Machine shops and assembly lines want to give part handling, light assembly and machine loading to a robot that fits between the machines they already have. They need a compact six-axis articulated arm, hoisted into place on a pedestal, wall or ceiling. The air carries dust and oil mist. Loose lines snag on fixtures, so no wire or hose may run outside the arm between base and forearm. When power fails, every axis must hold its pose. The control cabinet exists and is outside this job: 220 V single phase, 4.5 kW, with 200 V drives.

The maker is a mid-sized automation builder with its own machining, assembly and test. Moulders, printers, foundries, sheet-metal and turning shops, platers, toolmakers and cable makers are within reach.

| Need | Target or limit |
|---|---|
| Volume | 300 a year |
| Factory cost, without cabinet | €7,000 |
| Payload | 6 kg, on floor, wall or ceiling |
| Reach, first axis to wrist centre | 915 mm |
| Repeatability | ±0.03 mm |
| Mass | at most 70 kg |
| Width across the shoulder | at most 320 mm |
| Speed | axes 1 to 3: 240°/s; axes 4 to 6: 270°/s |
| Travel | axis 1 ±150°; axis 2 210° and axis 3 220° in all; axis 4 ±150°; axis 5 ±100°; axis 6 ±300° |
| End of travel | axes 1 to 3 stopped mechanically from full speed with full payload |
| Sealing | IP54 |
| Duty | two shifts, five years between wire changes |
| Mounting | four M12 on a 190 mm square |
| Tool face | ISO 9409-1-31.5-4-M5 |
| Tool supply at the forearm | eight 24 V, 0.5 A lines on an M12 socket; 6 bar air, 4 mm hose |

# The design

**What the stretched arm asks of each joint**

I start with the arm level and straight. I split the reach into 30 mm from J1 forward to J2, 470 mm from J2 to J3, and 415 mm from J3 to the wrist centre (412.5 along the forearm, 45 across). That makes 915 mm. The tool face lies 96.5 mm further on.

With estimated link masses, J2 holds 6 kg at 0.98 m, 2 kg of wrist at 0.92, 5 kg of forearm at 0.70, 5 kg of elbow at 0.47 and 18 kg of upper arm at about 0.20. Together that is 168 N m. J3 holds about 50 N m by the same sum. J5 needs 6 × 9.81 × 0.0965 = 5.7 N m for the load and about 1 N m for the wrist.

Repeatability picks the gearing. At 915 mm, 0.03 mm is 33 microradians, and backlash in a spur or planetary box would use that up. I take strain wave reducers on all six axes, with crossed-roller output bearings.

A 750 W servo of 2.39 N m through 100:1 at 75 % gives J2 179 N m, and I rate it at 178. J1 has the same motor through size 32, 80:1, rated 138 and 350 N m peak. About 14 kg m² of stretched arm then accelerates at 25 rad/s² and reaches 337.5°/s in 0.24 s. J3 gets 400 W and 76 N m, J4 100 W and 22, J5 100 W and 15, J6 50 W and 5.4. The motors add up to 2,150 W, well inside the cabinet's 4.5 kW.

**Where the motors can lie**

At J2, a motor outside the turret's cheek would start at the reducer's outer face, 115 mm from the middle, and end 121 mm further out. With 143 mm on the other side the shoulder would be 379 mm wide, over the limit of 320. I put the motor inside the arm's 149 mm wide barrel, on the axis, driving the reducer directly. The shoulder stays at 286 mm, the motor's 3.1 kg adds no moment about J2, and no belt lies between its brake and the arm.

At J1, a motor on the axis would block the way that the wires need. It stands 60 mm behind the axis and drives a hollow reducer by a 36:36 belt. J3, J4 and J5 also have belts, so their motors can lie in the arm, the elbow and across the forearm.

J2, J3 and J5 are forks. A one-sided joint would be simpler, but its reducer bearing would carry everything, and the wires would have to pass the drive. In the fork, the reducer lies on one side, with its belt at J3 and J5. On the other, a hollow axle carries a floating bearing and lets the wires through. The J2 axle's 110 mm bore also passes the motor, which measures 104 mm over its corners.

J5 is the tightest. Its flat open gear set is 18.5 mm long and ends 0.5 mm inside the cover face. Open sets at J3 and J5 cost me an input shaft, two caps, two bearings and a seal each.

**Wires that turn with the arm**

On J1 and J4 the wires run along the hollow axis, loose and greased, and twist over 420 and 330 mm. J2, J3 and J5 have no such length. There the wires wind as flat coils on sintered PA12 reels, one lane for each bundle, and bend without twisting. Power and signal run apart as far as the forearm. Both part at plugs in the elbow and again in the forearm, so the wrist lead, which flexes most, is changed by itself. The tool's M12 socket and air union sit on the forearm.

**Stopping 276 joules at J1**

At full speed the stretched arm carries ½ × 13.9 × 5.89² = 241 J about J1, and the motor adds about 35 J. With a fixed stop and ±150° of travel, the two 8° teeth leave 22° of cushion on each side, or 34 mm at the pads' radius. A linear spring would then peak at 16 kN. I let the stop move instead. A steel dog on the turret meets a shoe at 172°, and the shoe slides round a track in the base against two urethane pads. They give 45°, or 69 mm, so the peak is 2 × 276 / 0.069 = 8 kN. Travel rises to ±170°.

J2 and J3 land on bought urethane bumpers in their forks. At J2 I estimate 171 J of motion, and the arm's 175 N m add 12 J over the 4° that 16 mm of urethane gives. Such a pad would hold only 180 J. At J3, 10 mm would hold 74 J against up to 71. So the pads have 24 and 16 mm of urethane. By volume that holds 270 and 118 J, but a taller pad is softer, so I take off a fifth and count on 216 and 95 J. The thicker pads cost 8° of travel at J2 and 10° at J3, which both can spare. J4 to J6 are limited in software.

**Hollow links at 300 a year**

The upper arm would need a billet of 178 × 210 × 636 mm, which is 64 kg. At about €5/kg that is €320 of aluminium for one link, and the cost aim rules it out. High-pressure die casting can't form rooms wider than their openings. So the six links, with cores, and the eight covers are sand cast in A356 and milled where they mate. This asks for 1.2° of draft, bosses that run into walls, and 2 mm of stock on machined faces. Link walls go from 10 mm in the base to about 4 mm in the wrist. Stress doesn't set the base's: J2's 400 N m peak puts only 1 to 2 MPa into the 210 mm column.

The rest follows load and number. Axles, input shafts and the tool flange are turned from C45. Motor plates are laser cut from S235, and one small plate serves both J4 and J5. The dog and shoe are milled from 42CrMo4. Reels and plug carriers are sintered, as their shapes would need costly moulds. Servos, reducers, belts, bearings, seals and connectors are bought.

Lip seals and sealed bearings close the joints, NBR gaskets the cast covers, and foam the two sheet lids.

**Building it and getting back in**

The stop pads, shoe and block go into the base first, then the J1 reducer and the turret. The J1 belt and motor enter from below. Power and signal wires are threaded through J1 before the turret hatch is shut. The upper arm drops into its fork, then the reducer, motor, axle and reel follow; the elbow goes in the same way, but its motor and belt come later. Forearm and wrist are built on the bench and bolted to the elbow from behind.

J3 to J5 motors and belts are reached behind covers, and the encoder batteries behind the rear cap. The J1 motor needs the robot lifted off its mount. The stop pads need turret and reducer off. I accept both, since neither is routine work.

**Against the brief**

- Payload: not yet shown on floor and ceiling. With a load centred up to 100 mm beyond the tool face and 90 mm off the J6 axis, J2 holds up to 175 N m against 178. That margin is thin and rests on estimated masses, so the links have to be weighed, and the J2 motor's heat measured in the closed arm. If either is too high, J2 needs lighter links or a stronger motor and reducer. Missed for continuous work on a wall. Stretched sideways, J1 needs about 179 N m against 138 rated. Its 350 N m peak covers short moves, but continuous work in that pose is limited to about 1.8 kg at the tool face. Counting the load further out (186 N m), J1 needs 1.5 times the reduction and a motor that reaches 5,100 rpm, which gives 207 N m and 250°/s. Size 32 ends at 178 N m, so the reducer has to be larger, with a wider stop track and base round it; whether the M12 heads then stay within reach must be checked.
- Reach: met, 915 mm.
- Repeatability: to be tested.
- Mass: met, 60 kg.
- Shoulder width: met, 286 mm.
- Speed: met; the slowest are J2 at 270°/s and J4 at 300°/s. J3 and J5 get motors that reach 5,100 rpm, for their 375°/s.
- Travel: met; ±170°, 227°, 245°, ±170°, ±120° and ±360°.
- Mechanical stops: missed at J1 on a wall, otherwise to be tested. A J2 bumper takes 171 J of motion and 18 J from the arm's 175 N m over the 6° that the pad gives. That is 189 J against 216. A J3 bumper takes up to 74 J against 95. A load 100 mm beyond the tool face raises the sums to about 298 J at J1, 203 at J2 and 88 at J3, so the tests have to use it. The elbow meets its front pad at the inner edge first, which the test has to cover. On a wall the arm's 186 N m add up to 146 J over J1's 45°, so its pads have to be resized.
- Holding without power: met. The brakes give 3.2 × 81 = 259 N m at J1, 320 at J2 and 121 at J3, against at most 186, 175 and 57. J4 to J6 have 32, 26 and 16 N m against at most 14, 14 and 5.3. The brakes of J1, J3, J4 and J5 act through belts, so a broken belt frees the axis. The manual therefore has the arm propped before anyone works under it. Each belt must still be proved against its axis' hardest stop, and the time for changing it set.
- Sealing: to be tested.
- Duty: to be tested. The J2 signal coil has no margin on bend radius and needs a life test first.
- Mounting and tool supply: met, with four 13.5 mm holes on a 190 mm square, an eight-pole M12 socket for 2 A at 30 V, and a 4 mm hose with unions for 10 bar.
- Tool face: met. An 8 mm flange would leave the pilot only 1.5 mm above the screw heads, so the flange is 12.5 mm thick and the pilot 6 mm high. Tools can centre on it or in the recess.
- Enclosed lines: met, from the rear sockets to the forearm.
- Hoisting: met for a pedestal; an M10 thread in the upper arm takes an eyebolt, which may carry 115 kg when pulled sideways, against 60. Missed for a wall or ceiling, where a lifting frame has to turn the arm. That frame has to be designed, load-tested and supplied, with threads for it in the base.
- Volume: not shown. The processes suit it and need no hard dies for the links, but assembly and test have to be planned for six arms a week.
- Cost: not costed. Quotes for bought units, castings and machining have to be added up with the assembly hours and set against the €7,000. Sand casting, laser-cut plates, the shared small plate and sintered carriers serve it.

One risk lies in purchasing: the J5 and J6 rooms take motors of at most 100 and 87 mm with brake, so only short series fit.

The model that follows has neither the lifting frame and its threads nor the J1 gearing, wider base and stop pads for the wall. The cost, the plan for six arms a week, J2's masses and heat, the proof of the belts and every test named above hold up its release; the lifting frame holds up wall and ceiling mounting, the J1 gearing, wider base and stop pads only the wall.

design.py (build123d, millimetres) builds the pieces and their assembly, and ends with product, the parts list, where each made piece names the folder of its shop programs. Its other words: bodies: what moves as one, the first standing still; joins: how the copies of a body hold; joints: a tree, each at 0 in the pose drawn; couples: gears, screws, belts and cables; order: each copy with the way it comes from, and how far; show: about six seconds of the product at work; stands: false if it is held, hung or bolted down; mounted: what a wall, door or bench holds; yearly: how many are made in a year; spec: the ratings, loads, sizes and flows of such a product; drives: what moves each axis; tools: tool points with their payload; harnesses: wires and cables with their ends, holds and runs, cut to length; tolerances: datums, sizes and fits that matter, by piece. Part 1 of 4:

FILE: design.py
import functools
import math
from collections import namedtuple

from build123d import *


# ---------------------------------------------------------------- axes
J2_X, J2_Z = -30, 420  # shoulder: ahead of J1, above the floor
UPPER = 470  # J2 to J3
OFFSET = 45  # J3 to the J4 axis
FORE = 412.5  # elbow to J5
HAND = 96.5  # J5 to the tool face
LEAN, RISE, ROLL, DROOP = 19.5, 4, 4, 85

ARM = Pos(J2_X, 0, J2_Z) * Rot(0, LEAN, 0)
ELBOW = ARM * Pos(0, 0, UPPER) * Rot(0, RISE - LEAN, 0)
FOREARM = ELBOW * Pos(0, 0, OFFSET) * Rot(ROLL, 0, 0)
WRIST = FOREARM * Pos(-FORE, 0, 0) * Rot(0, -DROOP, 0)

# ---------------------------------------------------------------- outer shapes
DRAFT = math.tan(math.radians(1.2))  # every outer cast face, the foot too, leans so much from the parting
FOOT, FOOT_T, FOOT_R, FOOT_PITCH, FOOT_HOLE = 230, 20, 20, 190, 13.5
BASE_H = 228
COLUMN = [(112, 27), (109, 60), (105.5, 100), (105, 140), (107, 182), (109.5, 221)]  # radius, height
FORK2, FORK3, FORK5 = 77.5, 66, 36.5  # half gaps of the three forks, as cast
BOSS_H, BOSS_D = 1.5, {2: 156, 3: 128, 5: 86}  # each cheek has a machined boss toward the link that turns in the fork
GAP, CHEEK_GAP = 1, 1.5  # between the machined faces of links that turn on each other: at J1 and J4, and in the forks
NOSE = 110  # J3 to the J4 seam
BOX_SEAM, BOX_END = 188, 235
# Rows: place along the link, from and to across it, half width along Y, fullness (2 round, 16 nearly square).
BOX_ROWS = [(60, 22, 222, 70, 5), (105, 23, 220, 67, 5), (150, 28, 212, 60, 5), (BOX_SEAM, 41, 201, 52, 5), (212, 55, 192, 46, 4.6), (228, 68, 181, 41, 4.3), (BOX_END, 75, 173, 35, 4)]
BOX_WEB = [(10, 50, 114, 69, 8), (21, 50, 114, 67, 8), (32, 50, 115, 64.5, 8), (50, 50, 122, 62, 8), (70, 50, 126, 59, 8)]  # blends the cable box into the foot
COLUMN_BLEND = 2.5
TURRET_ROWS = [(BASE_H - 8, -110, 109, 109.5, 2), (250, -107, 108, 108, 2), (272, -103, 108, 106.5, 2), (288, -101, 108, 111, 2.05), (306, -98, 107, 121, 2.25),
               (320, -98, 103, 129, 2.6), (338, -101, 96, 136, 3.3), (366, -110, 84, 141, 4.5), (395, -117, 69, 143, 5.8), (J2_Z, J2_X - 88, J2_X + 88, 143, 6.5)]
TURRET_RIB = [(BASE_H - 8, -114, -90, 19, 2.4), (245, -110, -90, 16, 2.2), (266, -102, -90, 10, 2)]
ARM_ROWS = [(0, -89, 89, 78, 16), (30, -85, 89, 78, 13), (70, -72, 87, 76.5, 7), (115, -58, 85, 74, 4.6), (160, -46, 83, 77, 3.7), (210, -37, 82, 81, 3.4), (260, -36, 82, 89, 3.3),
            (310, -43, 82, 104, 3.1), (360, -57, 81, 115, 3.4), (410, -73, 79, 124, 4.2), (445, -78, 78, 126, 4.8), (UPPER, -77, 77, 126, 5)]
SCOOP_ROWS = [(140, -126, -60, 70, 2), (175, -107, -41, 70, 2), (210, -97, -31, 70, 2), (260, -91, -25, 70, 2), (320, -89, -23, 70, 2), (400, -89, -23, 70, 2)]
CROTCH = [(-125, 352), (-38, 352), (-18, 373), (10, 373), (115, 324)]  # x, z of the fork's floor, which clears the elbow over J3's range; its edges are left unblended
ELBOW_ROWS = [(-NOSE - 6, OFFSET - 60, OFFSET + 60, 60, 2), (-104, -16, 104.5, 60.5, 2), (-90, -21, 102, 62, (2.4, 2.1)), (-72, -36, 98, 66, (4.5, 2.6)), (-50, -57, 93.5, 68, (9, 3.6)), (-25, -71, 88, 68, (12, 6)), (0, -75, 75, 68, 12)]
FOREARM_ROWS = [(-NOSE + 4, -60, 60, 60, 2), (-135, -64, 63, 61.5, 2.4), (-175, -66, 65, 61.5, 3.4), (-225, -66, 66, 61.5, 4.2), (-275, -66, 66, 61.5, 4.8), (-335, -64, 64, 61.5, 5), (-380, -58, 58, 61.5, 5), (-FORE, -54, 54, 61.5, 5)]
WRIST_R = 52
WRIST_CONE = [(33, 8), (37, 36), (39.5, 54), (40.5, 66)]  # radius, distance from J5


def quarter(n):
    """Poles of one quarter of a section of fullness n, from (1, 0) to (0, 1)."""
    full = 0.5 ** (1 / n)
    k = (8 * min(full, 0.8) - 4) / 3
    square = max(full - 0.8, 0) / (31 / 32 - 0.8)
    side = [(1, 0), *((u + (1 - u) * square, v + (1 - v) * square) for u, v in ((1, 0.6 * k), (0.7 + 0.3 * k, 0.3 + 0.6 * k)))]
    return side + [(v, u) for u, v in reversed(side)]


def section(row, along):
    """The four edges of a section. They lean in from the parting at y = 0 by the draft."""
    at, low, high, half, n_low, n_high = row
    mid, depth, edges = (low + high) / 2, (high - low) / 2, []
    for way, side in ((1, 1), (-1, 1), (-1, -1), (1, -1)):
        poles = [(mid + way * u * (depth - DRAFT * half * v), side * half * v) for u, v in quarter(n_high if way > 0 else n_low)][::way * side]
        edges.append(Edge.make_bezier(*((c, y, at) if along == "z" else (at, y, c) for c, y in poles)))
    return edges


def even(rows, count):
    """Rows at even steps, on curves that pass through the given ones without overshooting."""
    steps = [math.hypot(b[0] - a[0], max(abs(v - u) for u, v in zip(a[1:4], b[1:4]))) for a, b in zip(rows, rows[1:])]
    rates = [[(v - u) / h for u, v in zip(a, b)] for a, b, h in zip(rows, rows[1:], steps)]
    slopes = [rates[0], *([2 * p * q / (p + q) if p * q > 0 else 0 for p, q in zip(a, b)] for a, b in zip(rates, rates[1:])), rates[-1]]
    out = []
    for i in range(count):
        s, k = i * sum(steps) / (count - 1), 0
        while k < len(steps) - 1 and s > steps[k]:
            s, k = s - steps[k], k + 1
        t, h = s / steps[k], steps[k]
        out.append([(1 + 2 * t) * (1 - t) ** 2 * a + t * (1 - t) ** 2 * h * p + t * t * (3 - 2 * t) * b + t * t * (t - 1) * h * q for a, b, p, q in zip(rows[k], rows[k + 1], slopes[k], slopes[k + 1])])
    return out


def body(rows, along, wall=0, round_end=False):
    """A smooth solid through the rows, or the room inside a wall. round_end closes the last row round its joint's axis."""
    count = len(rows) + (6 if rows is TURRET_ROWS else 4)
    rows = [(*r[:4], *(r[4] if isinstance(r[4], tuple) else (r[4], r[4]))) for r in rows]
    near = [(rows[max(k - 1, 0)], rows[k + 1]) for k in range(len(rows) - 1)]
    thick = [[wall * math.hypot(1, (b[i] - a[i]) / (b[0] - a[0])) for i in (1, 2, 3)] for a, b in near] + [[wall] * 3]
    rows = even([(r[0], r[1] + t[0], r[2] - t[1], r[3] - t[2], *r[4:]) for r, t in zip(rows, thick)], count)
    solid = Solid.make_loft([Wire(section(r, along)) for r in rows])
    if not round_end:
        return solid
    at, mid = rows[-1][0], (rows[-1][1] + rows[-1][2]) / 2
    edges = section(rows[-1], along)
    axis = Axis((mid, 0, at), (0, -1, 0)) if along == "z" else Axis((at, 0, mid), (0, math.copysign(1, at - rows[0][0]), 0))
    flank = [f for f in solid.faces() if f.geom_type != GeomType.PLANE or (f.center() - axis.position).length > 1]
    return Solid(Shell([*flank, *(Face.revolve(e, 180, axis) for e in (edges[0], edges[3]))])).fix()


# ---------------------------------------------------------------- features
X, Y, Z = Vector(1, 0, 0), Vector(0, 1, 0), Vector(0, 0, 1)
PITCH = {3: 0.5, 4: 0.7, 5: 0.8, 6: 1.0, 10: 1.5, 12: 1.0, 16: 1.5}  # M12 and M16 are the fine threads of fittings
CLEAR = {3: 3.4, 4: 4.5, 5: 5.5, 6: 6.6}
HEAD = {3: 5.5, 4: 7, 5: 8.5, 6: 10}
SINK = {3: 6.2, 4: 7.6}  # counterbores
STOCK = 2  # cast faces stand so far over machined ones
LEAD = 0.5  # lead-in chamfer
BREAK = 0.3  # cut edges that a hand meets are broken so much; they are drawn sharp
FIT, PILOT_FIT = 0.02, 0.04  # so much under their H7 seats: shafts and motor pilots; flanges and hubs of reducers and axles
PRESS = {2: 0.05, 3: 0.04, 5: 0.035}  # a bearing seat is so much under its ring: P7
GASKET, SQUEEZED = 0.6, 0.5  # NBR between machined faces
FOAM, SPACER = 3, (4.3, 7, 2)  # closed-cell foam under the sheet lids; bore, outside and height of the rings that their screws clamp
WASHER = {4: (4.3, 9, 0.8), 5: (5.3, 10, 1)}  # ISO 7089
POINT = math.tan(math.radians(20))  # 140 degree drill

Holes = namedtuple("Holes", "spots way d depth kind", defaults=["clear"])  # kind: clear, tap, ream, pin (reamed to its floor), sink; way points out of the mouth
Spotted = namedtuple("Spotted", "face hole")  # a hole in a spot face
Notch = namedtuple("Notch", "at to way d")  # a slot with its floor from at to to
Seat = namedtuple("Seat", "at way d depth fit", defaults=[False])  # a bore; one that fits has a lead-in


def frame(at, way, turn=0):
    """A place whose Z points along way."""
    return Plane(at, Z if abs(way.X) > 0.99 else Y.cross(way) if abs(way.X) > 0.01 else X, way).location * Rot(0, 0, turn)


def spots(place, points, z=0):
    return [(place * Pos(x, y, z)).position for x, y in points]


def polar(r, angle):
    return r * math.cos(math.radians(angle)), r * math.sin(math.radians(angle))


def circle(pcd, angles):
    return [polar(pcd / 2, a) for a in angles]


def every(count, start=0):
    return [start + 360 * k / count for k in range(count)]


def corners(x, y):
    return [(x, y), (-x, y), (-x, -y), (x, -y)]


def on_side(points, y):
    return [Vector(x, y, z) for x, z in points]


def half_section(points):
    """The section of a round piece, as (radius, z)."""
    return Face(Wire.make_polygon([(r, 0, z) for r, z in points]))


def round_tool(points):
    return Solid.revolve(half_section(points), 360, Axis.Z)


def block(x0, x1, y0, y1, z0, z1):
    return Solid.make_box(x1 - x0, abs(y1 - y0), z1 - z0, Plane((x0, min(y0, y1), z0)))


def rod(at, way, d, length):
    return Solid.make_cylinder(d / 2, length, Plane(frame(at, way, 7)))


def outline(points, radius=0):
    """A face in the XZ plane."""
    face = half_section(points)
    return face.fillet_2d(radius, face.vertices()) if radius else face


def egg(a, ra, b, rb):
    """Two circles in the XZ plane and their tangents."""
    heading = math.degrees(math.atan2(b[1] - a[1], b[0] - a[0]))
    spread = math.degrees(math.acos((ra - rb) / math.dist(a, b)))
    p = [(c[0] + u, 0, c[1] + v) for c, r, turns in ((a, ra, (spread, 180, -spread)), (b, rb, (-spread, 0, spread))) for u, v in (polar(r, heading + t) for t in turns)]
    return Face(Wire([Edge.make_three_point_arc(*p[:3]), Edge.make_line(p[2], p[3]), Edge.make_three_point_arc(*p[3:]), Edge.make_line(p[5], p[0])]))


def prism(face, y0, y1):
    return Solid.extrude(face.moved(Pos(0, y0, 0)), Y * (y1 - y0))


def drilled_depth(h):
    return h.depth + {"tap": 2.5 * PITCH.get(h.d, 0), "ream": 1.5}.get(h.kind, 0)


def cutters(f):
    r = f.d / 2
    if isinstance(f, Notch):
        return [Plane(f.at, f.to - f.at, f.way) * prism(egg((0, 0), r, ((f.to - f.at).length, 0), r), 0, 40).rotate(Axis.X, 90)]
    if isinstance(f, Seat):
        mouth = [(r + LEAD + 0.2, 0.2), (r, -LEAD)] if f.fit else [(r, 0.2)]
        return [round_tool([(0, 0.2), *mouth, (r, -f.depth), (0, -f.depth)]).moved(frame(f.at, f.way, 7))]
    core, deep = r - {"tap": PITCH.get(f.d, 0) / 2, "ream": 0.1}.get(f.kind, 0), drilled_depth(f)
    pilot = [(core, -f.depth), (core, -deep)] if core < r else []
    tool = round_tool([(0, 0.2), (r, 0.2), (r, -f.depth), *pilot, (0, -deep - (0 if f.kind == "sink" else core * POINT))])
    return [tool.moved(frame(p, f.way, 7)) for p in f.spots]


def cut(*tools):
    for tool in tools:
        add(tool, mode=Mode.SUBTRACT)


def machine(features):
    """Cuts seats and holes into the part that is being built."""
    features = list(features.values() if isinstance(features, dict) else features)
    for kind in (Seat, Holes, Notch):
        if tools := [t for f in features if isinstance(f, kind) for t in cutters(f)]:
            add(tools, mode=Mode.SUBTRACT)


def spotted(place, face_d, d, depth, above=STOCK):
    """A tapped hole in a spot face, whose floor is the place."""
    at, way = place.position, place.z_axis.direction
    return Spotted(Holes([at + way * above], way, face_d, above, "sink"), Holes([at], way, d, depth, "tap"))


def named(name, s):
    return {f"{name} face": s.face, f"{name} thread": s.hole}


def sector(r0, r1, a0, a1):
    """A part of a ring in the XY plane."""
    inner, outer = (Edge.make_three_point_arc(*(polar(r, a) for a in (a0, (a0 + a1) / 2, a1))) for r in (r0, r1))
    return Face(Wire([outer, Edge.make_line(outer @ 1, inner @ 1), inner, Edge.make_line(inner @ 0, outer @ 0)]))


def threads(*holes):
    return [{"male": False, "d": h.d, "pitch": PITCH[h.d], "from": list(p), "to": list(p - h.way * h.depth)} for h in holes if h.kind == "tap" for p in h.spots]


HERE = Location()

# ---------------------------------------------------------------- bought units
# J3 and J5 are open gear sets, J5 of the flat series: their input shafts, input bearings and end caps are pieces of the robot.
# Hub face at z = 0, flange from seat to length. stub: the input shaft stands out of the flange (+) or of the hub (-).
Reducer = namedtuple("Reducer", "size ratio hub hub_pcd hub_bolts flange flange_pcd start bolt seat length shaft bore stub ring grams")
REDUCER = {
    1: Reducer(32, 80, 115, 100, every(16), 142, 132, 15, 5, 35, 55, 45, 36, 12, 86, 4500),
    2: Reducer(32, 100, 115, 100, every(16), 142, 132, 15, 5, 35, 55, 45, 19, 0, 76, 4500),
    3: Reducer(25, 80, 90, 77, every(16, 5), 110, 102, 23, 4, 24, 34, 20, 0, 8, 67, 1350),
    4: Reducer(20, 50, 75, 62, every(16, 11.25), 90, 84, 15, 3, 20, 32, 30, 21, -12, 48, 1200),
    5: Reducer(17, 80, 62, 52, every(8, 22.5), 80, 74, 15, 3, 13, 18.5, 17, 0, 4.5, 44, 420),
}
OPEN = (3, 5)
# The holes of each hub that take a screw: at J2 the motor's corners cover four, at J3 the back cover's rim three. Friction then holds 945 and 480 N m.
HUB_SCREWS = {j: [a for a in g.hub_bolts if not (j == 2 and a in every(4, 45) or j == 3 and a > 280)] for j, g in REDUCER.items()}
HUB_BEARING = ("6801", 12, 21, 5)
PULLEY_BEARING = {20: ("6804", 20, 32, 7), 17: ("6803", 17, 26, 5)}  # by the input shaft's diameter
INPUT_SEAL, SEAL_STOP = {20: (20, 28, 4), 17: (17, 23, 3)}, 0.8  # shaft, bore, width; they keep the grease off the belts, at 5.3 m/s and the 0.14 bar of a warm gear
CAP_T, REGISTER_H, INPUT_KEY = 2, 1.5, (4, 1.5, 8)  # end caps; key: width, height over the shaft, length
CORD, GROOVE_W, GROOVE_H = 1.5, 2.1, 1.15  # O-rings
# Mounting face at z = 0, shaft up, sockets toward +x.
Servo = namedtuple("Servo", "watts torque brake size corner flange body length cap pilot pilot_h pcd bolt bolts shaft shaft_l key socket_z socket_y plug grams")
BIG = Servo(750, 2.39, 3.2, 80, 104, 8, 96, 121, 50, 70, 3, 90, 6, every(4, 45), 19, 35, 6, -108, (-9, 10), "Mini-Fit 2x3", 3100)
MID = Servo(400, 1.27, 1.5, 60, 78, 6, 98, 120, 50, 50, 3, 70, 4, every(4, 45), 14, 21, 5, -109, (-8, 8), "Micro-Fit 2x3", 1700)
SMALL = Servo(100, 0.32, 0.32, 40, 53, 6, 46, 100, 40, 30, 2.5, 46, 4, every(2, 45), 8, 25, 3, -56, (-9, 2.5), "Micro-Fit 2x3", 650)
SHORT = SMALL._replace(watts=50, torque=0.16, body=34, length=87, socket_z=-48, grams=530)
SERVO = {1: BIG, 2: BIG, 3: MID, 4: SMALL, 5: SMALL._replace(shaft_l=13), 6: SHORT}
SOCKET = {"Mini-Fit 2x3": (14.2, 10, 9), "Micro-Fit 2x3": (10.3, 7.3, 6), "JST GH 7": (10.4, 4.6, 3)}
KEY_H = {3: 1.2, 5: 2, 6: 2.5}  # DIN 6885 keys stand so far out of the shaft
TIE_PITCH = 12  # the two M3 of every tie bracket
TIE_HOLES = [(0, TIE_PITCH / 2), (0, -TIE_PITCH / 2)]
BEARING = {2: ("61824", 120, 150, 16, 540), 3: ("61818", 90, 115, 13, 280), 5: ("61812", 60, 78, 10, 105)}
LIP = {1: (180, 190, 6), 2: (115, 123, 5), 3: (90, 95, 4), 4: (100, 110, 5), 5: (62, 68, 4)}  # shaft, bore, width
WEAR_WALL, WEAR_W = 0.28, {1: 9.5, 4: 7.8}  # at J1 and J4 the lip runs on a hard, ground sleeve; in the forks, on the reducer's steel hub
# HTD 5M belts: motor teeth, reducer teeth, length, width.
BELT = {1: (36, 36, 300, 12), 3: (20, 20, 385, 9), 4: (15, 30, 225, 9), 5: (24, 24, 325, 6)}  # the strands of J5 pass midway between two flange screws
BELT_PITCH, PITCH_LINE, BELT_BACK = 5, 0.57, 1.6
TOOTH_H, ROOT_R, TIP_R, FLANK = 2.2, 1.6, 0.48, 7  # HTD 5M groove: depth, radius at the root and at the tips, opening of each flank
J6_BODY, J6_FLANGE, J6_FLATS, J6_PILOT, J6_RING = 56, 73, 62, 55, 32
J6_SPIGOT = (38, 2)  # on the input side: centres the motor adapter
J6_BOLTS = circle(65, (0, 50, 130, 180, 230, 310))
J6_MOTOR, J6_BACK, J6_SEAT, J6_FRONT, J6_NECK, J6_OUT = 45, 50, 57, 62, 78, 84  # from J5
TOOL_BOLTS, ADAPTER_BOLTS = circle(47.5, every(6, 30)), circle(47, every(4))
TOOL_DOWEL, DOWEL = circle(47.5, [180]), (3, 8)  # pressed into the tool flange, which it clocks to the J6 output


def tip_r(teeth):
    return teeth * BELT_PITCH / math.tau - PITCH_LINE


def centres(j):
    """Centre distance of a belt."""
    a, b, length, _ = BELT[j]
    straight = (length - (a + b) * BELT_PITCH / 2) / 2
    return round(straight - (tip_r(b) - tip_r(a)) ** 2 / (2 * straight), 1)


def make_screw(d, length, kind):
    r, end = d / 2, 0.12 * d
    heads = {"ISO4762": [(r, 0), (HEAD[d] / 2, 0), (HEAD[d] / 2, 0.9 * d), (0.45 * HEAD[d], d), (0, d)],
             "ISO7380": [(r, 0), (0.95 * d, 0), (0.95 * d, 0.08 * d), (0.8 * d, 0.3 * d), (0.4 * d, 0.55 * d), (0, 0.55 * d)],
             "ISO4026": [(r, 0), (0, 0)]}[kind]
    key = {"ISO4762": max(d - 1, 2.5), "ISO7380": d / 2 + 0.5, "ISO4026": d / 2}[kind]
    with BuildPart() as part:
        revolve(half_section([(0, -length), (r - end, -length), (r, end - length), *heads]), Axis.Z)
        with BuildSketch(Plane.XY.offset(heads[-1][1])):
            RegularPolygon(key / 2, 6, major_radius=False)
        extrude(amount=-(0.35 if kind == "ISO7380" else 0.52) * d, mode=Mode.SUBTRACT)
    return part.part


def make_hexagon(flats, height, d, shank=0):
    """A nut, or with a shank a hexagon bolt."""
    with BuildPart() as part:
        with BuildSketch():
            RegularPolygon(flats / 2, 6, major_radius=False)
            if not shank:
                Circle(d / 2, mode=Mode.SUBTRACT)
        extrude(amount=height)
        if shank:
            revolve(half_section([(0, -shank), (0.38 * d, -shank), (d / 2, 0.12 * d - shank), (d / 2, 0), (0, 0)]), Axis.Z)
    return part.part


def make_ring(inner, outer, height):
    with BuildPart() as part:
        with BuildSketch():
            Circle(outer / 2)
            Circle(inner / 2, mode=Mode.SUBTRACT)
        extrude(amount=height)
    return part.part


def make_pin(d, length):
    with BuildPart() as part:
        Cylinder(d / 2, length, align=(Align.CENTER, Align.CENTER, Align.MIN))
        chamfer(part.edges().filter_by(GeomType.CIRCLE), d / 10)
    return part.part


def make_o_ring(bore):
    with BuildPart() as part:
        Torus((bore + CORD) / 2, CORD / 2)
    return part.part


def make_lip_seal(shaft, bore, width, sleeve=0):
    """Drawn free: the lip 0.2 into its shaft, the rubber jacket 0.1 into its bore."""
    r, outer = shaft / 2 + sleeve, bore / 2 + 0.1
    with BuildPart() as part:
        revolve(half_section([(outer, 0), (outer, width), (outer - 1, width), (outer - 1, 1.2), (r + 1.2, 1.2), (r + 0.8, width - 0.5), (r - 0.2, width - 0.5), (r - 0.2, width - 1.5), (r + 0.4, 0)]), Axis.Z)
    return part.part


def make_bearing_ring(j, outer):
    """Without balls and seals"""
    _, bore, outside, width, _ = BEARING[j]
    race = (bore + outside) / 4
    track = [(race, width), (race, 0.7 * width), (race - 1.5, width / 2), (race, 0.3 * width), (race, 0)]
    r, edge = (outside / 2, -LEAD) if outer else (bore / 2, LEAD)
    with BuildPart() as part:
        revolve(half_section([(r + edge, 0), (r, LEAD), (r, width - LEAD), (r + edge, width), *((t + 0.02 * outer, z) for t, z in track)]), Axis.Z)
    return part.part


def make_small_ring(bearing, outer):
    """One ring of an input bearing, without balls and seals"""
    _, bore, outside, width = bearing
    race = bore + 0.32 * (outside - bore)
    return make_ring(race + 0.04, outside, width) if outer else make_ring(bore, race, width)


def ring_groove(bore, z=0):
    r = (bore + CORD) / 2
    return [(r - GROOVE_W / 2, z), (r - GROOVE_W / 2, z + GROOVE_H), (r + GROOVE_W / 2, z + GROOVE_H), (r + GROOVE_W / 2, z)]


def roller_track(g, play):
    r, mid = g.hub / 2 - 2 + play, (g.seat + g.length - 3) / 2
    return [(r, g.seat - 0.1 + 5 * play), (r, mid - 1), (r - 1, mid), (r, mid + 1), (r, g.length - 3.1 + 5 * play)]


def mesh_r(g):
    return g.size * 2.54 / 2


def cam_end(g):
    return 4 + g.size * 0.4


def register_r(g):
    return g.hub / 2 - 5


def is_open(g):
    return any(g is REDUCER[j] for j in OPEN)


def hub_holes(g):
    return Holes(spots(HERE, circle(g.hub_pcd, g.hub_bolts)), -Z, g.bolt, 2 * g.bolt + 2, "tap")


def make_circular_spline(g):
    """With the inner ring of the crossed-roller bearing, and in a sealed unit the end plate."""
    r, hole = g.hub / 2 - PILOT_FIT / 2, min(mesh_r(g) - 0.2, g.ring / 2 - 1.2) if is_open(g) else g.shaft / 2 + 0.03
    with BuildPart() as part:
        revolve(half_section([(hole, 0), *ring_groove(g.ring), (r - LEAD, 0), (r, LEAD), (r, g.seat - 0.1), *roller_track(g, 0),
                              (mesh_r(g), g.length - 3.1), (mesh_r(g), 3), (hole, 3)]), Axis.Z)
        machine([hub_holes(g)])
    return part.part


def flange_bolts(g, count=12):
    return circle(g.flange_pcd, every(count, g.start))


def make_flexspline(g):
    """With the outer ring of the crossed-roller bearing and the flange."""
    r, cup, hole, back = g.flange / 2 - PILOT_FIT / 2, mesh_r(g) - 0.05, g.shaft / 2 + 0.03, g.length - REGISTER_H
    inside = [(cup - 0.8, back), (register_r(g), back), (register_r(g), g.length)] if is_open(g) else [(cup - 0.8, g.length - 3), (hole, g.length - 3), (hole, g.length)]
    with BuildPart() as part:
        revolve(half_section([(r, g.length), (r, g.seat + LEAD), (r - LEAD, g.seat), *roller_track(g, 0.02), (cup, g.length - 3), (cup, 3.5), (cup - 0.8, 3.5), *inside]), Axis.Z)
        machine([Holes(spots(HERE, flange_bolts(g), g.length), Z, CLEAR[g.bolt], g.length - g.seat + 0.05, "sink")])
    return part.part


def stub_end(g):
    return g.length + g.stub if g.stub > 0 else g.stub


def pulley_bolts(g):
    return circle((g.shaft + g.bore) / 2 if g.bore else round(0.65 * g.shaft), every(4, 45))


def stub_holes(g):
    return Holes(spots(HERE, pulley_bolts(g), stub_end(g)), Z * math.copysign(1, g.stub), 3, 7, "tap")


def keyway(m, z0, z1, over=0.3):
    return block(0, m.shaft / 2 + KEY_H[m.key] + over, -m.key / 2, m.key / 2, z0, z1)


def make_wave_generator(g):
    low, high, cam, r = min(g.stub, 0.2) if g.stub else 0.2, g.length + max(g.stub, 0), mesh_r(g) - 0.9, g.shaft / 2 - FIT / 2
    inside = [(g.bore / 2, high), (g.bore / 2, low)] if g.stub else [(0, high), (0, 28), (g.bore / 2, 28), (g.bore / 2, low)]
    with BuildPart() as part:
        revolve(half_section([*inside, (r, low), (r, 3.1), (r + 2, 3.1), (r + 2, 4), (cam, 4), (cam, cam_end(g)), (r + 2, cam_end(g)), (r + 2, g.length - 3.1), (r, g.length - 3.1), (r, high)]), Axis.Z)
        if g.stub:
            machine([stub_holes(g)])
        else:
            cut(keyway(BIG, 0, 28))
    return part.part


def make_open_wave_generator(g):
    """Cam and flexible bearing of an open gear set, bored for the input shaft and its key."""
    r, cam, (wide, high, _) = HUB_BEARING[1] / 2, mesh_r(g) - 0.9, INPUT_KEY
    with BuildPart() as part:
        revolve(half_section([(r, CAP_T + 0.3), (r + 1.3, CAP_T + 0.3), (r + 3, 3), (r + 5, 3), (r + 5, 4), (cam, 4), (cam, cam_end(g)), (r, cam_end(g))]), Axis.Z)
        cut(block(0, r + high + 0.3, -wide / 2, wide / 2, 0, g.length))
    return part.part


def key_seat(g):
    """The floor of the keyway in an input shaft."""
    wide, high, length = INPUT_KEY
    return frame((HUB_BEARING[1] / 2 + high - wide, 0, cam_end(g) - 0.4 - length / 2), X)


def make_key():
    """DIN 6885 A"""
    with BuildPart() as part:
        with BuildSketch():
            SlotOverall(INPUT_KEY[2], INPUT_KEY[0])
        extrude(amount=INPUT_KEY[0])
    return part.part


J6_BACK_HOLES = Holes(spots(HERE, ADAPTER_BOLTS, J6_BACK), -Z, 3, 6, "tap")
J6_OUT_HOLES = Holes(spots(HERE, TOOL_BOLTS, J6_OUT), Z, 3, 6, "tap")


def j6_flange(play=0):
    with BuildSketch() as sketch:
        Circle(J6_FLANGE / 2 + play)
        Rectangle(100, J6_FLATS + 2 * play, mode=Mode.INTERSECT)
        fillet(sketch.vertices().filter_by(lambda v: abs(v.Y) > 1), 8 + play)
    return sketch.face()


def make_j6_housing():
    """Circular spline and bearing housing of the size 14 cup unit."""
    r, spigot = J6_PILOT / 2 - FIT / 2, J6_BACK - J6_SPIGOT[1]
    with BuildPart() as part:
        extrude(j6_flange().moved(Pos(0, 0, J6_SEAT)), J6_FRONT - J6_SEAT)
        cut(rod((0, 0, 0), Z, 50, HAND))
        revolve(half_section([(9.03, spigot), *ring_groove(J6_RING, spigot), (J6_SPIGOT[0] / 2 - FIT / 2, spigot), (J6_SPIGOT[0] / 2 - FIT / 2, J6_BACK), (r, J6_BACK), (r, J6_FRONT), (J6_BODY / 2, J6_FRONT), (J6_BODY / 2, J6_OUT - 0.4), (26.52, J6_OUT - 0.4),
                              (26.52, J6_NECK + 1), (25.82, J6_NECK), (26.52, J6_NECK - 1), (26.52, 73), (18, 73), (18, J6_BACK + 3), (9.03, J6_BACK + 3)]), Axis.Z)
        machine([J6_BACK_HOLES, Holes(spots(HERE, J6_BOLTS, J6_FRONT), Z, CLEAR[3], 6)])
    return part.part


def make_j6_output():
    """Flexspline cup and output flange."""
    with BuildPart() as part:
        revolve(half_section([(0, 73.1), (17.2, 73.1), (17.2, 54), (17.95, 54), (17.95, 73.1), (26.5, 73.1), (26.5, J6_NECK - 1), (25.8, J6_NECK), (26.5, J6_NECK + 1), (26.5, J6_OUT),
                              (10 - FIT / 2, J6_OUT), (10 - FIT / 2, J6_OUT + 2), (5.5, J6_OUT + 2), (5.5, J6_OUT - 5), (0, J6_OUT - 5)]), Axis.Z)
        machine([J6_OUT_HOLES, Holes(spots(HERE, TOOL_DOWEL, J6_OUT), Z, DOWEL[0] + 0.1, DOWEL[1] / 2 + LEAD, "sink")])
    return part.part


def make_j6_wave_generator():
    r = SMALL.shaft / 2
    with BuildPart() as part:
        revolve(half_section([(r, J6_BACK + 0.5), (9, J6_BACK + 0.5), (9, 53.1), (11, 53.1), (11, 54.5), (17.15, 54.5), (17.15, 61), (9, 61), (9, 73), (r, 73)]), Axis.Z)
        cut(keyway(SMALL, J6_BACK, 74))
    return part.part


def rotor_section(m, play=0):
    r, core, low = m.shaft / 2 - FIT / 2 + play, m.size * 0.26 + 8 * play, -0.55 * m.length
    return [(0, m.shaft_l), (r, m.shaft_l), (r, -12 + play), (core, -12 + play), (core, low - play), (r, low - play), (r, 12 - m.length - play), (0, 12 - m.length - play)]


def servo_sockets(m):
    """Power and encoder: the plug, and where it lies across the cap."""
    return tuple(zip((m.plug, "JST GH 7"), m.socket_y))


def make_servo(m):
    """Flange, stator, brake housing and encoder cap with its two sockets."""
    waist = m.pcd - HEAD[m.bolt] - 1
    with BuildPart() as part:
        with BuildSketch():
            Rectangle(m.size, m.size)
            Circle(m.corner / 2, mode=Mode.INTERSECT)
            with Locations(circle(m.pcd, m.bolts)):
                Circle(CLEAR[m.bolt] / 2, mode=Mode.SUBTRACT)
        extrude(amount=-m.flange)
        with BuildSketch():
            Rectangle(m.size, m.size)
            Rectangle(waist, waist, 45, mode=Mode.INTERSECT)
        extrude(amount=-m.body)
        with BuildSketch():
            Rectangle(m.cap, m.cap)
            Rectangle(min(waist, 1.2 * m.cap), 1.3 * m.cap if m.size == SMALL.size else 1.2 * m.cap, 45, mode=Mode.INTERSECT)
        extrude(amount=-m.length)
        chamfer(part.edges().group_by(Axis.Z)[0], 1.5)
        add(rod((0, 0, 0), Z, m.pilot - FIT, m.pilot_h))
        revolve(half_section(rotor_section(m, 0.04)), Axis.Z, mode=Mode.SUBTRACT)
        for plug, y in servo_sockets(m):
            wide, high, deep = SOCKET[plug]
            with Locations((m.cap / 2, y, m.socket_z)):
                Box(2 * deep, wide, high, mode=Mode.SUBTRACT)
    return part.part


def make_rotor(m):
    with BuildPart() as part:
        revolve(half_section(rotor_section(m)), Axis.Z)
        add(keyway(m, m.pilot_h + 1, m.shaft_l - 1, 0))
    return part.part


def make_belt(j):
    """The reducer's pulley at the origin, the motor's along +x. Without its teeth"""
    a, b, _, width = BELT[j]
    with BuildPart() as part:
        for back, mode in ((BELT_BACK, Mode.ADD), (0.02, Mode.SUBTRACT)):
            extrude(egg((0, 0), tip_r(b) + back, (centres(j), 0), tip_r(a) + back).rotate(Axis.X, 90), width / 2, both=True, mode=mode)
    return part.part


INLET_D, INLET_Z, INLET_IN, CAP_END = 30, (98, 150), 16, 5  # M30 x 1.5 jam-nut receptacles
INLET_WALL, INLET_FLANGE, INLET_RING, INLET_NUT = 3.5, 38, 32, (34, 4)


def make_receptacle():
    """Goes into the cap from inside, so that it stays on its harness."""
    r, flange, back = INLET_D / 2, INLET_FLANGE / 2, -INLET_WALL - 3
    groove = [(x, -INLET_WALL - z) for x, z in reversed(ring_groove(INLET_RING))]
    with BuildPart() as part:
        revolve(half_section([(0, -INLET_IN), (r, -INLET_IN), (r, back), (flange, back), (flange, -INLET_WALL), *groove, (r, -INLET_WALL), (r, 15), (0, 15)]), Axis.Z)
    return part.part


def make_plug():
    """Coupling ring, tapered hood and ribbed cable nut."""
    with BuildPart() as part:
        revolve(half_section([(0, 15), (INLET_D / 2, 15), (INLET_D / 2, 5), (18, 5), (18, 24), (16.5, 26), (16.5, 36), (13.5, 48), (13.5, 60), (16, 61), (16, 76), (13, 83), (8, 83), (8, 66), (0, 66)]), Axis.Z)
        with BuildSketch(Plane.XY.offset(62)):
            with PolarLocations(16, 6):
                RectangleRounded(4.4, 7, 1)
        extrude(amount=13)
    return part.part


UNION_D, UNION_IN, UNION_OUT, HOSE_D, PORT_D, PORT_IN = 12, 13, 7, 4, 16, 11  # air unions M12 x 1; tool socket M16 x 1.5
UNION_NUT = (14, 3)


def make_union():
    """Push-in bulkhead union for the air hose, with its hexagon."""
    with BuildPart() as part:
        revolve(half_section([(HOSE_D / 2, -UNION_IN), (4.5, -UNION_IN), (4.5, -10), (UNION_D / 2, -10), (UNION_D / 2, 4), (4.5, 4), (4.5, UNION_OUT), (HOSE_D / 2, UNION_OUT)]), Axis.Z)
        with BuildSketch():
            RegularPolygon(7, 6, major_radius=False)
            Circle(HOSE_D / 2, mode=Mode.SUBTRACT)
        extrude(amount=4)
    return part.part


def make_tool_socket():
    """IEC 61076-2-101 M12 socket, screwed in from the front."""
    with BuildPart() as part:
        revolve(half_section([(0, -PORT_IN), (6, -PORT_IN), (6, -8), (PORT_D / 2, -8), (PORT_D / 2, 4), (7, 4), (7, 12), (6, 12), (6, 5), (4, 5), (4, 12), (0, 12)]), Axis.Z)
        with BuildSketch():
            RegularPolygon(9.5, 6, major_radius=False)
        extrude(amount=4)
    return part.part


# Bumpers of J2 and J3: a urethane pad bonded to a steel back, on which the link's own wall lands 1 to 2 degrees past the software limit. It gives 60 % before metal meets.
# J2's then holds about 216 J, against 141 J of the stretched arm with 6 kg at full speed, 30 J of its motor and 18 J of the arm's weight; J3's holds about 95 J against 74. Each has its link's colour
BUMPER, SHORE = {2: (26, 72, 26), 3: (20, 60, 18)}, 95
BUMPER_BACK, BUMPER_BOLTS = 2, [(0, 23), (0, -23)]


def make_bumper(j, pad):
    wide, long, high = BUMPER[j]
    with BuildPart() as part:
        with BuildSketch(Plane.XY.offset(BUMPER_BACK * pad)):
            RectangleRounded(wide, long, wide / 2 - 5)
            with Locations(BUMPER_BOLTS):
                Circle((9 if pad else CLEAR[4]) / 2, mode=Mode.SUBTRACT)
        extrude(amount=high - BUMPER_BACK if pad else BUMPER_BACK)
    return part.part


def bumper_seat(x, z, tilt):
    return Pos(x, 0, z) * Rot(0, tilt, 0)


def bumper_holes(place):
    return Holes(spots(place, BUMPER_BOLTS), place.z_axis.direction, 4, 9.2, "tap")


def bumper_notch(j, place, half, wall=0):
    """The flat that is cast for a bumper, open toward the edge of the fork's floor."""
    out = math.copysign(1, place.z_axis.direction.X)
    return block(*sorted((-out * (BUMPER[j][0] / 2 + 2 + wall / 2), out * 40)), -half, half, -wall, 30).moved(place)


# ---------------------------------------------------------------- where the drives lie
J1_HUB = 236  # the turret's flange lies on it
SEAT = {2: 95, 3: 75, 5: 41}  # reducer and axle flanges lie so far from the middle of their fork
SPLIT2, SPLIT3, SPLIT5 = 120, {1: 78, -1: 95}, 47  # cover faces; +y is the belt side, -y the cable side
FORK = {2: FORK2 - BOSS_H, 3: FORK3 - BOSS_H, 5: FORK5 - BOSS_H}  # half gaps between the machined bosses
SIDE = {j: half - CHEEK_GAP for j, half in FORK.items()}  # half widths of the links in the forks
CENTRE = {2: Vector(J2_X, 0, J2_Z), 3: Vector(0, 0, UPPER), 5: Vector(-FORE, 0, 0)}  # in the forked link
OUTER, INNER = {2: HERE, 3: ARM, 5: FOREARM}, {2: ARM, 3: ELBOW, 5: WRIST}
HUB_Y = {j: SEAT[j] - REDUCER[j].seat for j in SEAT}
HUB_WALL = {1: 10, 2: 10, 3: 8, 4: 6, 5: 4}  # at J4 the screw heads lie 2 behind the flange that guides the belt
J4_HUB = -82
HUB = {1: frame((0, 0, J1_HUB), -Z), 4: frame((J4_HUB, 0, OFFSET), -X), **{j: frame(Y * HUB_Y[j], Y) for j in SEAT}}  # in the link that holds the hub
FLANGE = {1: HUB[1], 4: frame((J4_HUB, 0, 0), -X), **{j: frame(CENTRE[j] + Y * HUB_Y[j], Y) for j in SEAT}}  # in the link that holds the flange
AXLE = {j: frame(CENTRE[j] - Y * SEAT[j], -Y) for j in SEAT}
AXLE_FLANGE, AXLE_WALL = {2: 6, 3: 5, 5: 3}, {2: 5, 3: 5, 5: 3}
PLATE_T = {1: 8, 3: 4, 4: 4, 5: 4}
J1_MOTOR_Z, J4_MOTOR_X, J5_MOTOR_Y = 131, -45.5, 43
J2_TWIST = 90  # the motor's sockets look down
J3_SLANT, J3_TWIST = 7, 32  # the belt leans back from the arm's axis; the motor is turned to lie under the fork's floor
J3_MOTOR = tuple(c + d for c, d in zip((0, UPPER), polar(centres(3), J3_SLANT - 90)))
# Motor plates: origin on the motor's face, x toward the reducer.
PLATE = {1: frame((centres(1), 0, J1_MOTOR_Z), Z, 180), 3: frame((J3_MOTOR[0], SPLIT3[1], J3_MOTOR[1]), Y, -90 - J3_SLANT),
         4: frame((J4_MOTOR_X, 0, OFFSET - centres(4)), -X), 5: frame((centres(5) - FORE, J5_MOTOR_Y, 0), Y, 180)}
SLOTS = {1: [(x, s * 53) for x in (12, 30) for s in (1, -1)], 3: [(x, s * y) for x, y in ((32, 37), (64, 32)) for s in (1, -1)], 4: [(x, s * 27) for x in (-2, 13) for s in (1, -1)]}
SLOTS[5] = SLOTS[4]
SLOT_BOLT = {1: 5, 3: 4, 4: 4, 5: 4}
TOOL = frame((0, 0, 0), -X)  # in the wrist
MOTOR = {1: PLATE[1] * Rot(0, 0, 90), 2: frame(Y * (HUB_Y[2] - HUB_WALL[2]), Y, J2_TWIST), 3: PLATE[3] * Rot(0, 0, J3_TWIST + 180),
         4: PLATE[4] * Rot(0, 0, -90), 5: PLATE[5] * Rot(0, 0, 180), 6: TOOL * Pos(0, 0, J6_MOTOR) * Rot(0, 0, -90)}
RANGE = {1: (-170, 170), 2: (-131 - LEAN, 96 - LEAN), 3: (-59 - RISE + LEAN, 186 - RISE + LEAN), 4: (-170 - ROLL, 170 - ROLL), 5: (DROOP - 120, DROOP + 120), 6: (-360, 360)}
# J1 to J3 meet their stops past these limits; J4 to J6 are limited in software alone.
BUMPERS = {2: [bumper_seat(-88.5, 263.4, -31), bumper_seat(89.7, 292.7, 11)], 3: [bumper_seat(-11, 365.2, -55), bumper_seat(68.5, 339.5, 21)]}  # in the forked link
# Zeros: two reamed holes, one on each side of a joint's gap, come into line at the axis' zero, and a gauge with two pins then drops into both.
# At J6 the second is the tool flange's pin hole. The laser calibration stores what is left over. Each is its mouth and its way out
ZERO_D, ZERO_DEPTH = 3, 6
ZERO = {"base": [((*polar(109.3, 55), 214), (*polar(1, 55), 0))], "turret": [((*polar(108.2, 55), 238), (*polar(1, 55), 0)), ((J2_X + 85.2, 86, J2_Z + 6), X)],
        "upper arm": [((87.6, 64, 6), X), ((74.7, 72, UPPER - 6), X)], "elbow": [((6, 52, 73.3), Z), ((-97, 60.8, OFFSET + 5), Y)],
        "forearm": [((-122, 61.4, 5), Y), ((4 - FORE, 42, -52), -Z)], "wrist": [((4, 28, 0.6 - WRIST_R), -Z), ((-42, 0, -38.2), -Z)]}

# Cable reels: each stands on the link that turns in the fork, and reaches out through the hollow axle. Each bundle coils on the drum in a lane of its own, whose webs keep it off the castings.
# floor, start (of the drum), webs, top: from the middle of the fork. tie: where the coils end; the drum is open beyond it, in their sense. arches: between its legs.
Reel = namedtuple("Reel", "floor start webs top drum wall flange tie sense foot bolt bolts arches")
REEL = {2: Reel(50, 100, (103.5, 115), 128, 23, 3, 58, 182, 1, 5, 4, corners(47, 9.7), [(40, 140), (220, 320)]),
        3: Reel(44.5, 58, (85.5, 95.5), 107, 21, 2.5, 51, 250, -1, 3, 4, circle(64, (17, 63)), [(82, 358)]),
        5: Reel(21, 32, (45,), 53.3, 18, 1.4, 31, 290, 1, 2, 3, circle(46, (54, 126)), [(145, 395)])}
REEL_GAP, REEL_WEB = (10, 70), 1.4  # degrees past the tie; thickness
LANES = {j: [(a + REEL_WEB + b) / 2 for a, b in zip(r.webs, (*r.webs[1:], r.top))] for j, r in REEL.items()}
REEL_SEAT = {j: frame(-Y * r.floor, -Y) for j, r in REEL.items()}


def reel_holes(j, depth):
    return Holes(spots(REEL_SEAT[j], REEL[j].bolts), -Y, REEL[j].bolt, depth, "tap")


def zero_holes(link):
    return {f"zero hole {k + 1}": Holes([Vector(at)], Vector(way).normalized(), ZERO_D, ZERO_DEPTH, "pin") for k, (at, way) in enumerate(ZERO[link])}


def cheek_bosses(j, stock=0):
    return [rod(CENTRE[j] + Y * s * (FORK[j] - stock), Y * s, BOSS_D[j], 10) for s in (1, -1)]


def cheek_features(j, side, split):
    """Counterbore, bore and bolt ring of one cheek of a fork."""
    g, way, wall = REDUCER[j], Y * side, SEAT[j] - FORK[j]
    floor = CENTRE[j] + way * SEAT[j]
    bolts = spots(FLANGE[j], flange_bolts(g), g.seat) if side > 0 else spots(AXLE[j], flange_bolts(g, 6))
    bores = {"seal seat": Seat(floor, way, LIP[j][1], wall - 1.5, True), "hub clearance": Seat(floor, way, g.hub + 2, wall + 0.5)} if side > 0 else {"axle clearance": Seat(floor, way, BEARING[j][1] + 3, wall + 0.5)}
    return {"flange seat": Seat(CENTRE[j] + way * split, way, g.flange, split - SEAT[j], True), **bores, "flange bolts": Holes(bolts, way, g.bolt, min(wall + 1.5, 12), "tap")}


def hub_features(j, hole):
    """Pilot, bolt ring and inner face of the wall that takes a reducer's hub."""
    g, at, way = REDUCER[j], HUB[j].position, HUB[j].z_axis.direction
    deep = {1: 18, 4: 4}.get(j) or SIDE[j] - HUB_Y[j]
    return {"hub seat": Seat(at + way * deep, way, g.hub, deep, True), "centre hole": Seat(at, way, hole, HUB_WALL[j] + 2.5, j != 4),
            "hub bolts": Holes(spots(HUB[j], circle(g.hub_pcd, HUB_SCREWS[j])), way, CLEAR[g.bolt], HUB_WALL[j] + 2.2),
            "back face": Seat(at - way * (HUB_WALL[j] + 2.8), -way, g.hub_pcd + HEAD[g.bolt] + 1.5, 2.8)}


def bearing_features(j):
    return {"bearing seat": Seat(-Y * SIDE[j], -Y, BEARING[j][2] - PRESS[j], BEARING[j][3], True)}


def tie_holes(place):
    return Holes(spots(place, TIE_HOLES), place.z_axis.direction, 3, 7, "tap")


def earth_point(place, depth=8, above=STOCK):
    """An M4 thread in a face that stays unpainted."""
    return named("earth", spotted(place, 16, 4, depth, above))


def plate_holes(j):
    way = PLATE[j].z_axis.direction
    return Holes(spots(PLATE[j], SLOTS[j], PLATE_T[j] * (j in (1, 4))), -way if j in (1, 4) else way, SLOT_BOLT[j], {1: SHELF_T + 2, 3: 8}.get(j, 10), "tap")


def cover_features(points, way, bolt, lands):
    """Screw holes of a cover whose face lies at the points; each head sinks to its land."""
    return {"counterbores": Holes([p + way * (land + 45) for p, land in zip(points, lands)], way, SINK[bolt], 45, "sink"), "screw holes": Holes(points, -way, CLEAR[bolt], max(lands) + 0.5)}


# ---------------------------------------------------------------- base
BASE_WALL, BOX_WALL, COVER_WALL = 10, 7, 4
DECK = (169, 184.5)
SHELF_Z = J1_MOTOR_Z + PLATE_T[1]
SHELF_T, PAD_H = 12, 1.5  # beside its pad a shelf is as thick as the wall that feeds it
BOTTOM_D, BOTTOM_SINK, BOTTOM_T, BOTTOM_OPEN = 202, 7, 2, 178  # the J1 motor and belt come out here
# J1 stop: the turret's dog meets the horn of a shoe 2 degrees past the limit. The shoe slides in a greased track that is milled all round under a lip, and presses a row of two urethane pads against a block.
# A row takes the 241 J of the stretched arm with 6 kg at full speed, and 35 J of the motor, in 45 degrees: it shortens by 32 % under 8 kN, and springs back
TRACK_R, TRACK_H, TRACK_STOCK, LIP_R, LIP_TOP = 97, 20.5, 2.5, 86, 216
STOP_R, HORN_R, STOP_H, PAD_W = (71.5, TRACK_R - 0.3), LIP_R - 1.5, 20, 17  # the reducer's flange keeps shoe and pads in the track; the pads bulge toward it
TOOTH_ARC, BUTTRESS_ARC = 4, 10  # where each ends, to both sides of the horn
SHOE_L, PAD_SQUEEZE = 60, 0.15  # shoe and block have parallel ends, and slide outward between the pads
STOP_BLOCK, BLOCK_BOLTS, BLOCK_GRIP = frame(Z * DECK[1], Z, 180), circle(158, (-12, 0, 12)), 6
BOTTOM_BOLTS = circle(190, every(6, 30))
CAP_BOLTS = [Vector(BOX_SEAM, s * y, z) for y, z in ((38, 183), (42.5, 78)) for s in (1, -1)]
FLOOR_LUG_Z, FLOOR_LUG_R = 14, 74  # two lugs in the bottom opening take the tie bracket and the earth screw
BASE_TIE = frame((-FLOOR_LUG_R, 0, FLOOR_LUG_Z), -Z)
BASE_EARTH, LUG_T, WASHER_T = frame((*polar(FLOOR_LUG_R + 5, 145), FLOOR_LUG_Z), -Z), 0.8, 0.5
TENSIONERS = [frame((6, s * 57, SHELF_Z), -Z) for s in (1, -1)]  # one on each side of the belt, so that the motor plate slides square
TENSIONER_BOLTS = [(0, 9), (0, -9)]
PAD_R, PAD_Y, PAD_X = 76, 44, (-42, 56)  # the two machined pads under the shelves
BASE_TOP = {"seal seat": Seat(Z * BASE_H, Z, LIP[1][1], 8, True), "flange seat": Seat(Z * DECK[1], Z, REDUCER[1].flange, DECK[1] - J1_HUB + REDUCER[1].length, True),
            "sleeve clearance": Seat(Z * BASE_H, Z, LIP[1][0] + 5, BASE_H - LIP_TOP), "lip": Seat(Z * LIP_TOP, Z, 2 * LIP_R, LIP_TOP - DECK[1]),
            "flange bolts": Holes(spots(FLANGE[1], flange_bolts(REDUCER[1]), REDUCER[1].length), Z, 5, 14, "tap"), "stop block": Holes(spots(STOP_BLOCK, BLOCK_BOLTS), Z, 6, 18, "tap")}
BASE_UNDER = {"plate recess": Seat(Z * 0, -Z, BOTTOM_D + 1, BOTTOM_SINK), "plate screws": Holes(spots(HERE, BOTTOM_BOLTS, BOTTOM_SINK), -Z, 4, 7.1, "tap"),
              "foot bolts": Holes(spots(HERE, corners(FOOT_PITCH / 2, FOOT_PITCH / 2)), -Z, FOOT_HOLE, FOOT_T + 1), "dowels": Holes(spots(HERE, [(-70, 100), (-70, -100)]), -Z, 8, 10, "ream"),
              "motor plate": plate_holes(1), "tensioner": Holes([p for place in TENSIONERS for p in spots(place, TENSIONER_BOLTS)], -Z, 4, SHELF_T + 2, "tap"),
              "tie face": Holes([BASE_TIE.position - Z * STOCK], -Z, 26, STOCK, "sink"), "tie bracket": tie_holes(BASE_TIE), **earth_point(BASE_EARTH)}

# Flat seats for the washers of the four M12. The column is in a spot facer's way, so a disc cutter faces each corner from the side
FOOT_SEAT, SEAT_CUTTER, SEAT_OUT = FOOT_T - 1.3, 90, FOOT_PITCH / 2 + 21.5
BOLT_SEATS = Holes(spots(HERE, corners(SEAT_OUT, SEAT_OUT), FOOT_SEAT + 4), Z, SEAT_CUTTER, 4, "sink")
BASE_REAR = {"cap screws": Holes(CAP_BOLTS, X, 4, 9, "tap")}


def column_section(wall, closing):
    side = Edge.make_spline([Vector(r - wall, 0, z) for r, z in COLUMN])
    return Face(Wire([side, *Wire.make_polygon([side @ 1, *((r, 0, z) for r, z in closing), side @ 0], close=False).edges()]))


@functools.cache
def base_skin():
    half, lean = FOOT / 2, DRAFT * FOOT / 4
    with BuildPart() as part:
        with BuildSketch(Plane.XY.offset(-8)) as plan:
            Polygon((half + lean, 0), (half - lean, half), (lean - half, half), (-half - lean, 0), align=None)
            fillet(plan.vertices().filter_by(lambda v: abs(v.Y) > 1), FOOT_R)
        extrude(amount=40)
        with BuildSketch(Plane.YZ):
            Polygon((0, -9), (FOOT, -9), (FOOT, FOOT_T - 3 * lean), (0, FOOT_T + lean), align=None)
        extrude(amount=FOOT, both=True, mode=Mode.INTERSECT)
        fillet([e for e in part.edges() if e.center().Z > FOOT_T - 3 and abs(e.center().Y) > 1], 2)
        mirror(about=Plane.XZ)
        add(Solid.revolve(column_section(0, [(108, BASE_H - 1), (108, BASE_H + 8), (0, BASE_H + 8), (0, 12), (112.5, 12)]), 360, Axis.Z).rotate(Axis.Z, 135))
        r, z = COLUMN[0][0], FOOT_T - 1
        blend = Edge.make_three_point_arc((r + COLUMN_BLEND, 0, z), (r + 0.9, 0, z + 2.2), (r - 0.2, 0, z + 6))
        add(Solid.revolve(Face(Wire([blend, *Wire.make_polygon([blend @ 1, (r - 3, 0, z - 4), (r + COLUMN_BLEND, 0, z - 4), blend @ 0], close=False).edges()])), 360, Axis.Z).rotate(Axis.Z, 45))
        add(body(BOX_ROWS, "x"))
        add(body(BOX_WEB, "z"))
    return part.part


@functools.cache
def base_room():
    """Motor bay, reducer well and cable box"""
    floor, roof, track, lip = DECK[1] + TRACK_STOCK, DECK[1] + TRACK_H - TRACK_STOCK, TRACK_R - TRACK_STOCK, LIP_R - TRACK_STOCK
    with BuildPart() as part:
        add(body(BOX_ROWS, "x", BOX_WALL) & block(0, BOX_SEAM - 14, -99, 99, 0, 300))
        cut(rod(Z * DECK[0], Z, 208, 99))
        add(Solid.revolve(column_section(BASE_WALL, [(0, COLUMN[-1][1]), (0, COLUMN[0][1])]), 360, Axis.Z).rotate(Axis.Z, 135) & block(-200, 200, -200, 200, 0, DECK[0]))
        well = [(36, floor), (track, floor), (track, roof), (lip, roof), (lip, LIP_TOP + TRACK_STOCK), (90, LIP_TOP + TRACK_STOCK), (90, BASE_H + 8), (0, BASE_H + 8)]
        revolve(half_section([(0, -8), (BOTTOM_OPEN / 2, -8), (BOTTOM_OPEN / 2, 18), (102.5, 18), (102.5, 28), (36, 28), *well]), Axis.Z)
        with BuildSketch(Plane.YZ.offset(BOX_SEAM - 20)):
            with Locations((0, 121)):
                RectangleRounded(62, 130, 14)
        extrude(amount=28)
        for at, d in ((BASE_TIE.position, 22), (BASE_EARTH.position, 12)):
            web = Plane(at, (at.X, at.Y, 0), Z) * block(0, 32, 1 - d / 2, d / 2 - 1, 1.5, 11)
            cut(rod(at - Z * STOCK, Z, d, 14), web)
        for s in (1, -1):
            shelf = block(*PAD_X, s * PAD_Y, s * 110, SHELF_Z - STOCK, SHELF_Z + SHELF_T)
            cut(shelf & (rod(Z * 100, Z, 2 * PAD_R, 60) + block(-200, 200, -200, 200, SHELF_Z + PAD_H, 200)))
    return part.part


def base_pads():
    return [block(PAD_X[0] - 1, PAD_X[1] + 1, s * (PAD_Y - 1), s * 99, SHELF_Z - 3, SHELF_Z) & rod(Z * 100, Z, 2 * PAD_R + 2, 60) for s in (1, -1)]


def make_base():
    with BuildPart() as part:
        add(base_skin())
        add(block(-200, BOX_SEAM, -200, 200, 0, BASE_H), mode=Mode.INTERSECT)
        cut(base_room(), base_pads(), rod(Z * DECK[1], Z, 2 * TRACK_R, TRACK_H))
        for features in (BASE_TOP, BASE_UNDER, BASE_REAR, [BOLT_SEATS], zero_holes("base")):
            machine(features)
    return part.part


TRAY = frame((226, 18, 124), -X, 90)
AIR_INLET = frame((BOX_END - 0.5, -20, 124), X, 30)
CAP_FEATURES = {**cover_features([p + X * SQUEEZED for p in CAP_BOLTS], X, 4, [12] * 4), "tray screws": tie_holes(TRAY)._replace(depth=5.5), **named("air", spotted(AIR_INLET, 18, UNION_D, 7, 0.5)),
                **{f"seal face {k + 1}": Seat(Vector(BOX_END - CAP_END, 0, z), -X, INLET_FLANGE + 2, CAP_END - INLET_WALL) for k, z in enumerate(INLET_Z)},
                **{f"inlet {k + 1}": Seat(Vector(BOX_END, 0, z), X, INLET_D + 0.5, CAP_END + 0.5) for k, z in enumerate(INLET_Z)}}
CAP_LIP = 14  # from the seam
for k, (p, slant) in enumerate(zip(CAP_BOLTS, (35, 145, -6, 186))):  # the thin lip where a counterbore runs out is milled off
    CAP_FEATURES[f"lip {k + 1}"] = Notch(p + X * CAP_LIP, p + Vector(CAP_LIP, *polar(6, slant)), X, 6)


def outward(dome, way, p):
    return (rim(dome, way).outer_wire().closest_points(p)[0] - p).normalized()


def with_bosses(dome, room, features, fuller=0):
    """The room in a cover, less a cast boss round each screw that runs into the wall."""
    r, way = 0.7 * features["counterbores"].d + fuller, features["counterbores"].way
    boss = Solid.make_loft([egg((0, 0), r + more, (24, 0), r + more + 3).outer_wire().moved(Pos(0, h, 0)) for h, more in ((-7, 0), (50, 2))], True).rotate(Axis.X, 90)
    return room - [Plane(p, outward(dome, way, p), way) * boss for p in features["screw holes"].spots]


def make_cover(dome, room, features):
    with BuildPart() as part:
        add(dome)
        cut(with_bosses(dome, room, features))
        machine(features)
    return part.part


def rear_cap():
    room = body(BOX_ROWS, "x", COVER_WALL) & block(BOX_SEAM - 5, BOX_END - CAP_END, -99, 99, 0, 300)
    posts = [Solid.make_cone(4.5, 5, 8, Plane(frame(p, X))) for p in CAP_FEATURES["tray screws"].spots]
    return body(BOX_ROWS, "x") & block(BOX_SEAM + SQUEEZED, 300, -99, 99, 0, 300), room - posts, CAP_FEATURES


def make_gasket(face):
    """Cut to a cover's rim; drawn at its free thickness."""
    with BuildPart() as part:
        extrude(face.moved(Pos(face.normal_at() * (SQUEEZED - GASKET) / 2)), GASKET)
    return part.part


def rim(cover, way):
    return max((f for f in cover.faces().filter_by(GeomType.PLANE) if f.normal_at().dot(way) < -0.999), key=lambda f: (-round(f.center().dot(way), 2), f.area))


def make_lid(d, thickness, bolts, opening=0):
    """Bottom plate, turret hatch and their gaskets."""
    with BuildPart() as part:
        with BuildSketch():
            Circle(d / 2)
            if opening:
                Circle(opening / 2, mode=Mode.SUBTRACT)
            with Locations(bolts):
                Circle((SPACER[1] if opening else CLEAR[4]) / 2, mode=Mode.SUBTRACT)
        extrude(amount=thickness)
    return part.part


# ---------------------------------------------------------------- turret
TURRET_WALL = 8
TURRET_FOOT = BASE_H + GAP
FLOOR_Z, FLOOR_SLOPE, FLOOR_R = 287, 10, 20
HATCH = Pos(0, 0, FLOOR_Z) * Rot(0, -FLOOR_SLOPE, 0)
HATCH_D, HATCH_OPEN, HATCH_T = 144, 116, 2  # over the J1 bolt ring, under the arm
HATCH_BOLTS = circle(131, every(4, 45))
TURRET_DECK = J1_HUB + HUB_WALL[1]
FEED_RIBS, FEED_RIB_D = [(-52, 78), (78, 61)], 16  # inside the wall: they feed the full corners of the fork's floor from the deck as the casting freezes
SKIRT_Z = J1_HUB - 18
SHOULDER_BOLTS = [(J2_X + x, J2_Z + z) for x, z in (polar(75, 140), polar(76, 203), (-18, -85), (76, -70), polar(75.5, 30))]
SLEEVE1_BOLTS = circle(80, (0, 180))
TURRET_TIE, TURRET_EARTH = frame((2, -90, 335), -Y, -25), frame((-22, -91, 333), -Y)
# Webs feed the bosses inside each cheek from its ring as the casting freezes: the boss, the web's width and height
FEED_WEBS = {s: [(p, 12, 22) for p in SHOULDER_BOLTS[2:4]] for s in (1, -1)}
FEED_WEBS[-1] += [((boss.position.X, boss.position.Z), width, 12) for boss, width in ((TURRET_TIE, 20), (TURRET_EARTH, 11))]
DOG_R, DOG_FOOT, DOG_PITCH, DOG_H = 76, (16, 10), 28, 8  # the J1 stop dog is let into the skirt: radius; width and depth; screws; its tooth
DOG = frame(Z * SKIRT_Z, -Z, 180)
DOG_BOLTS = [(DOG_R, s * DOG_PITCH / 2) for s in (1, -1)]
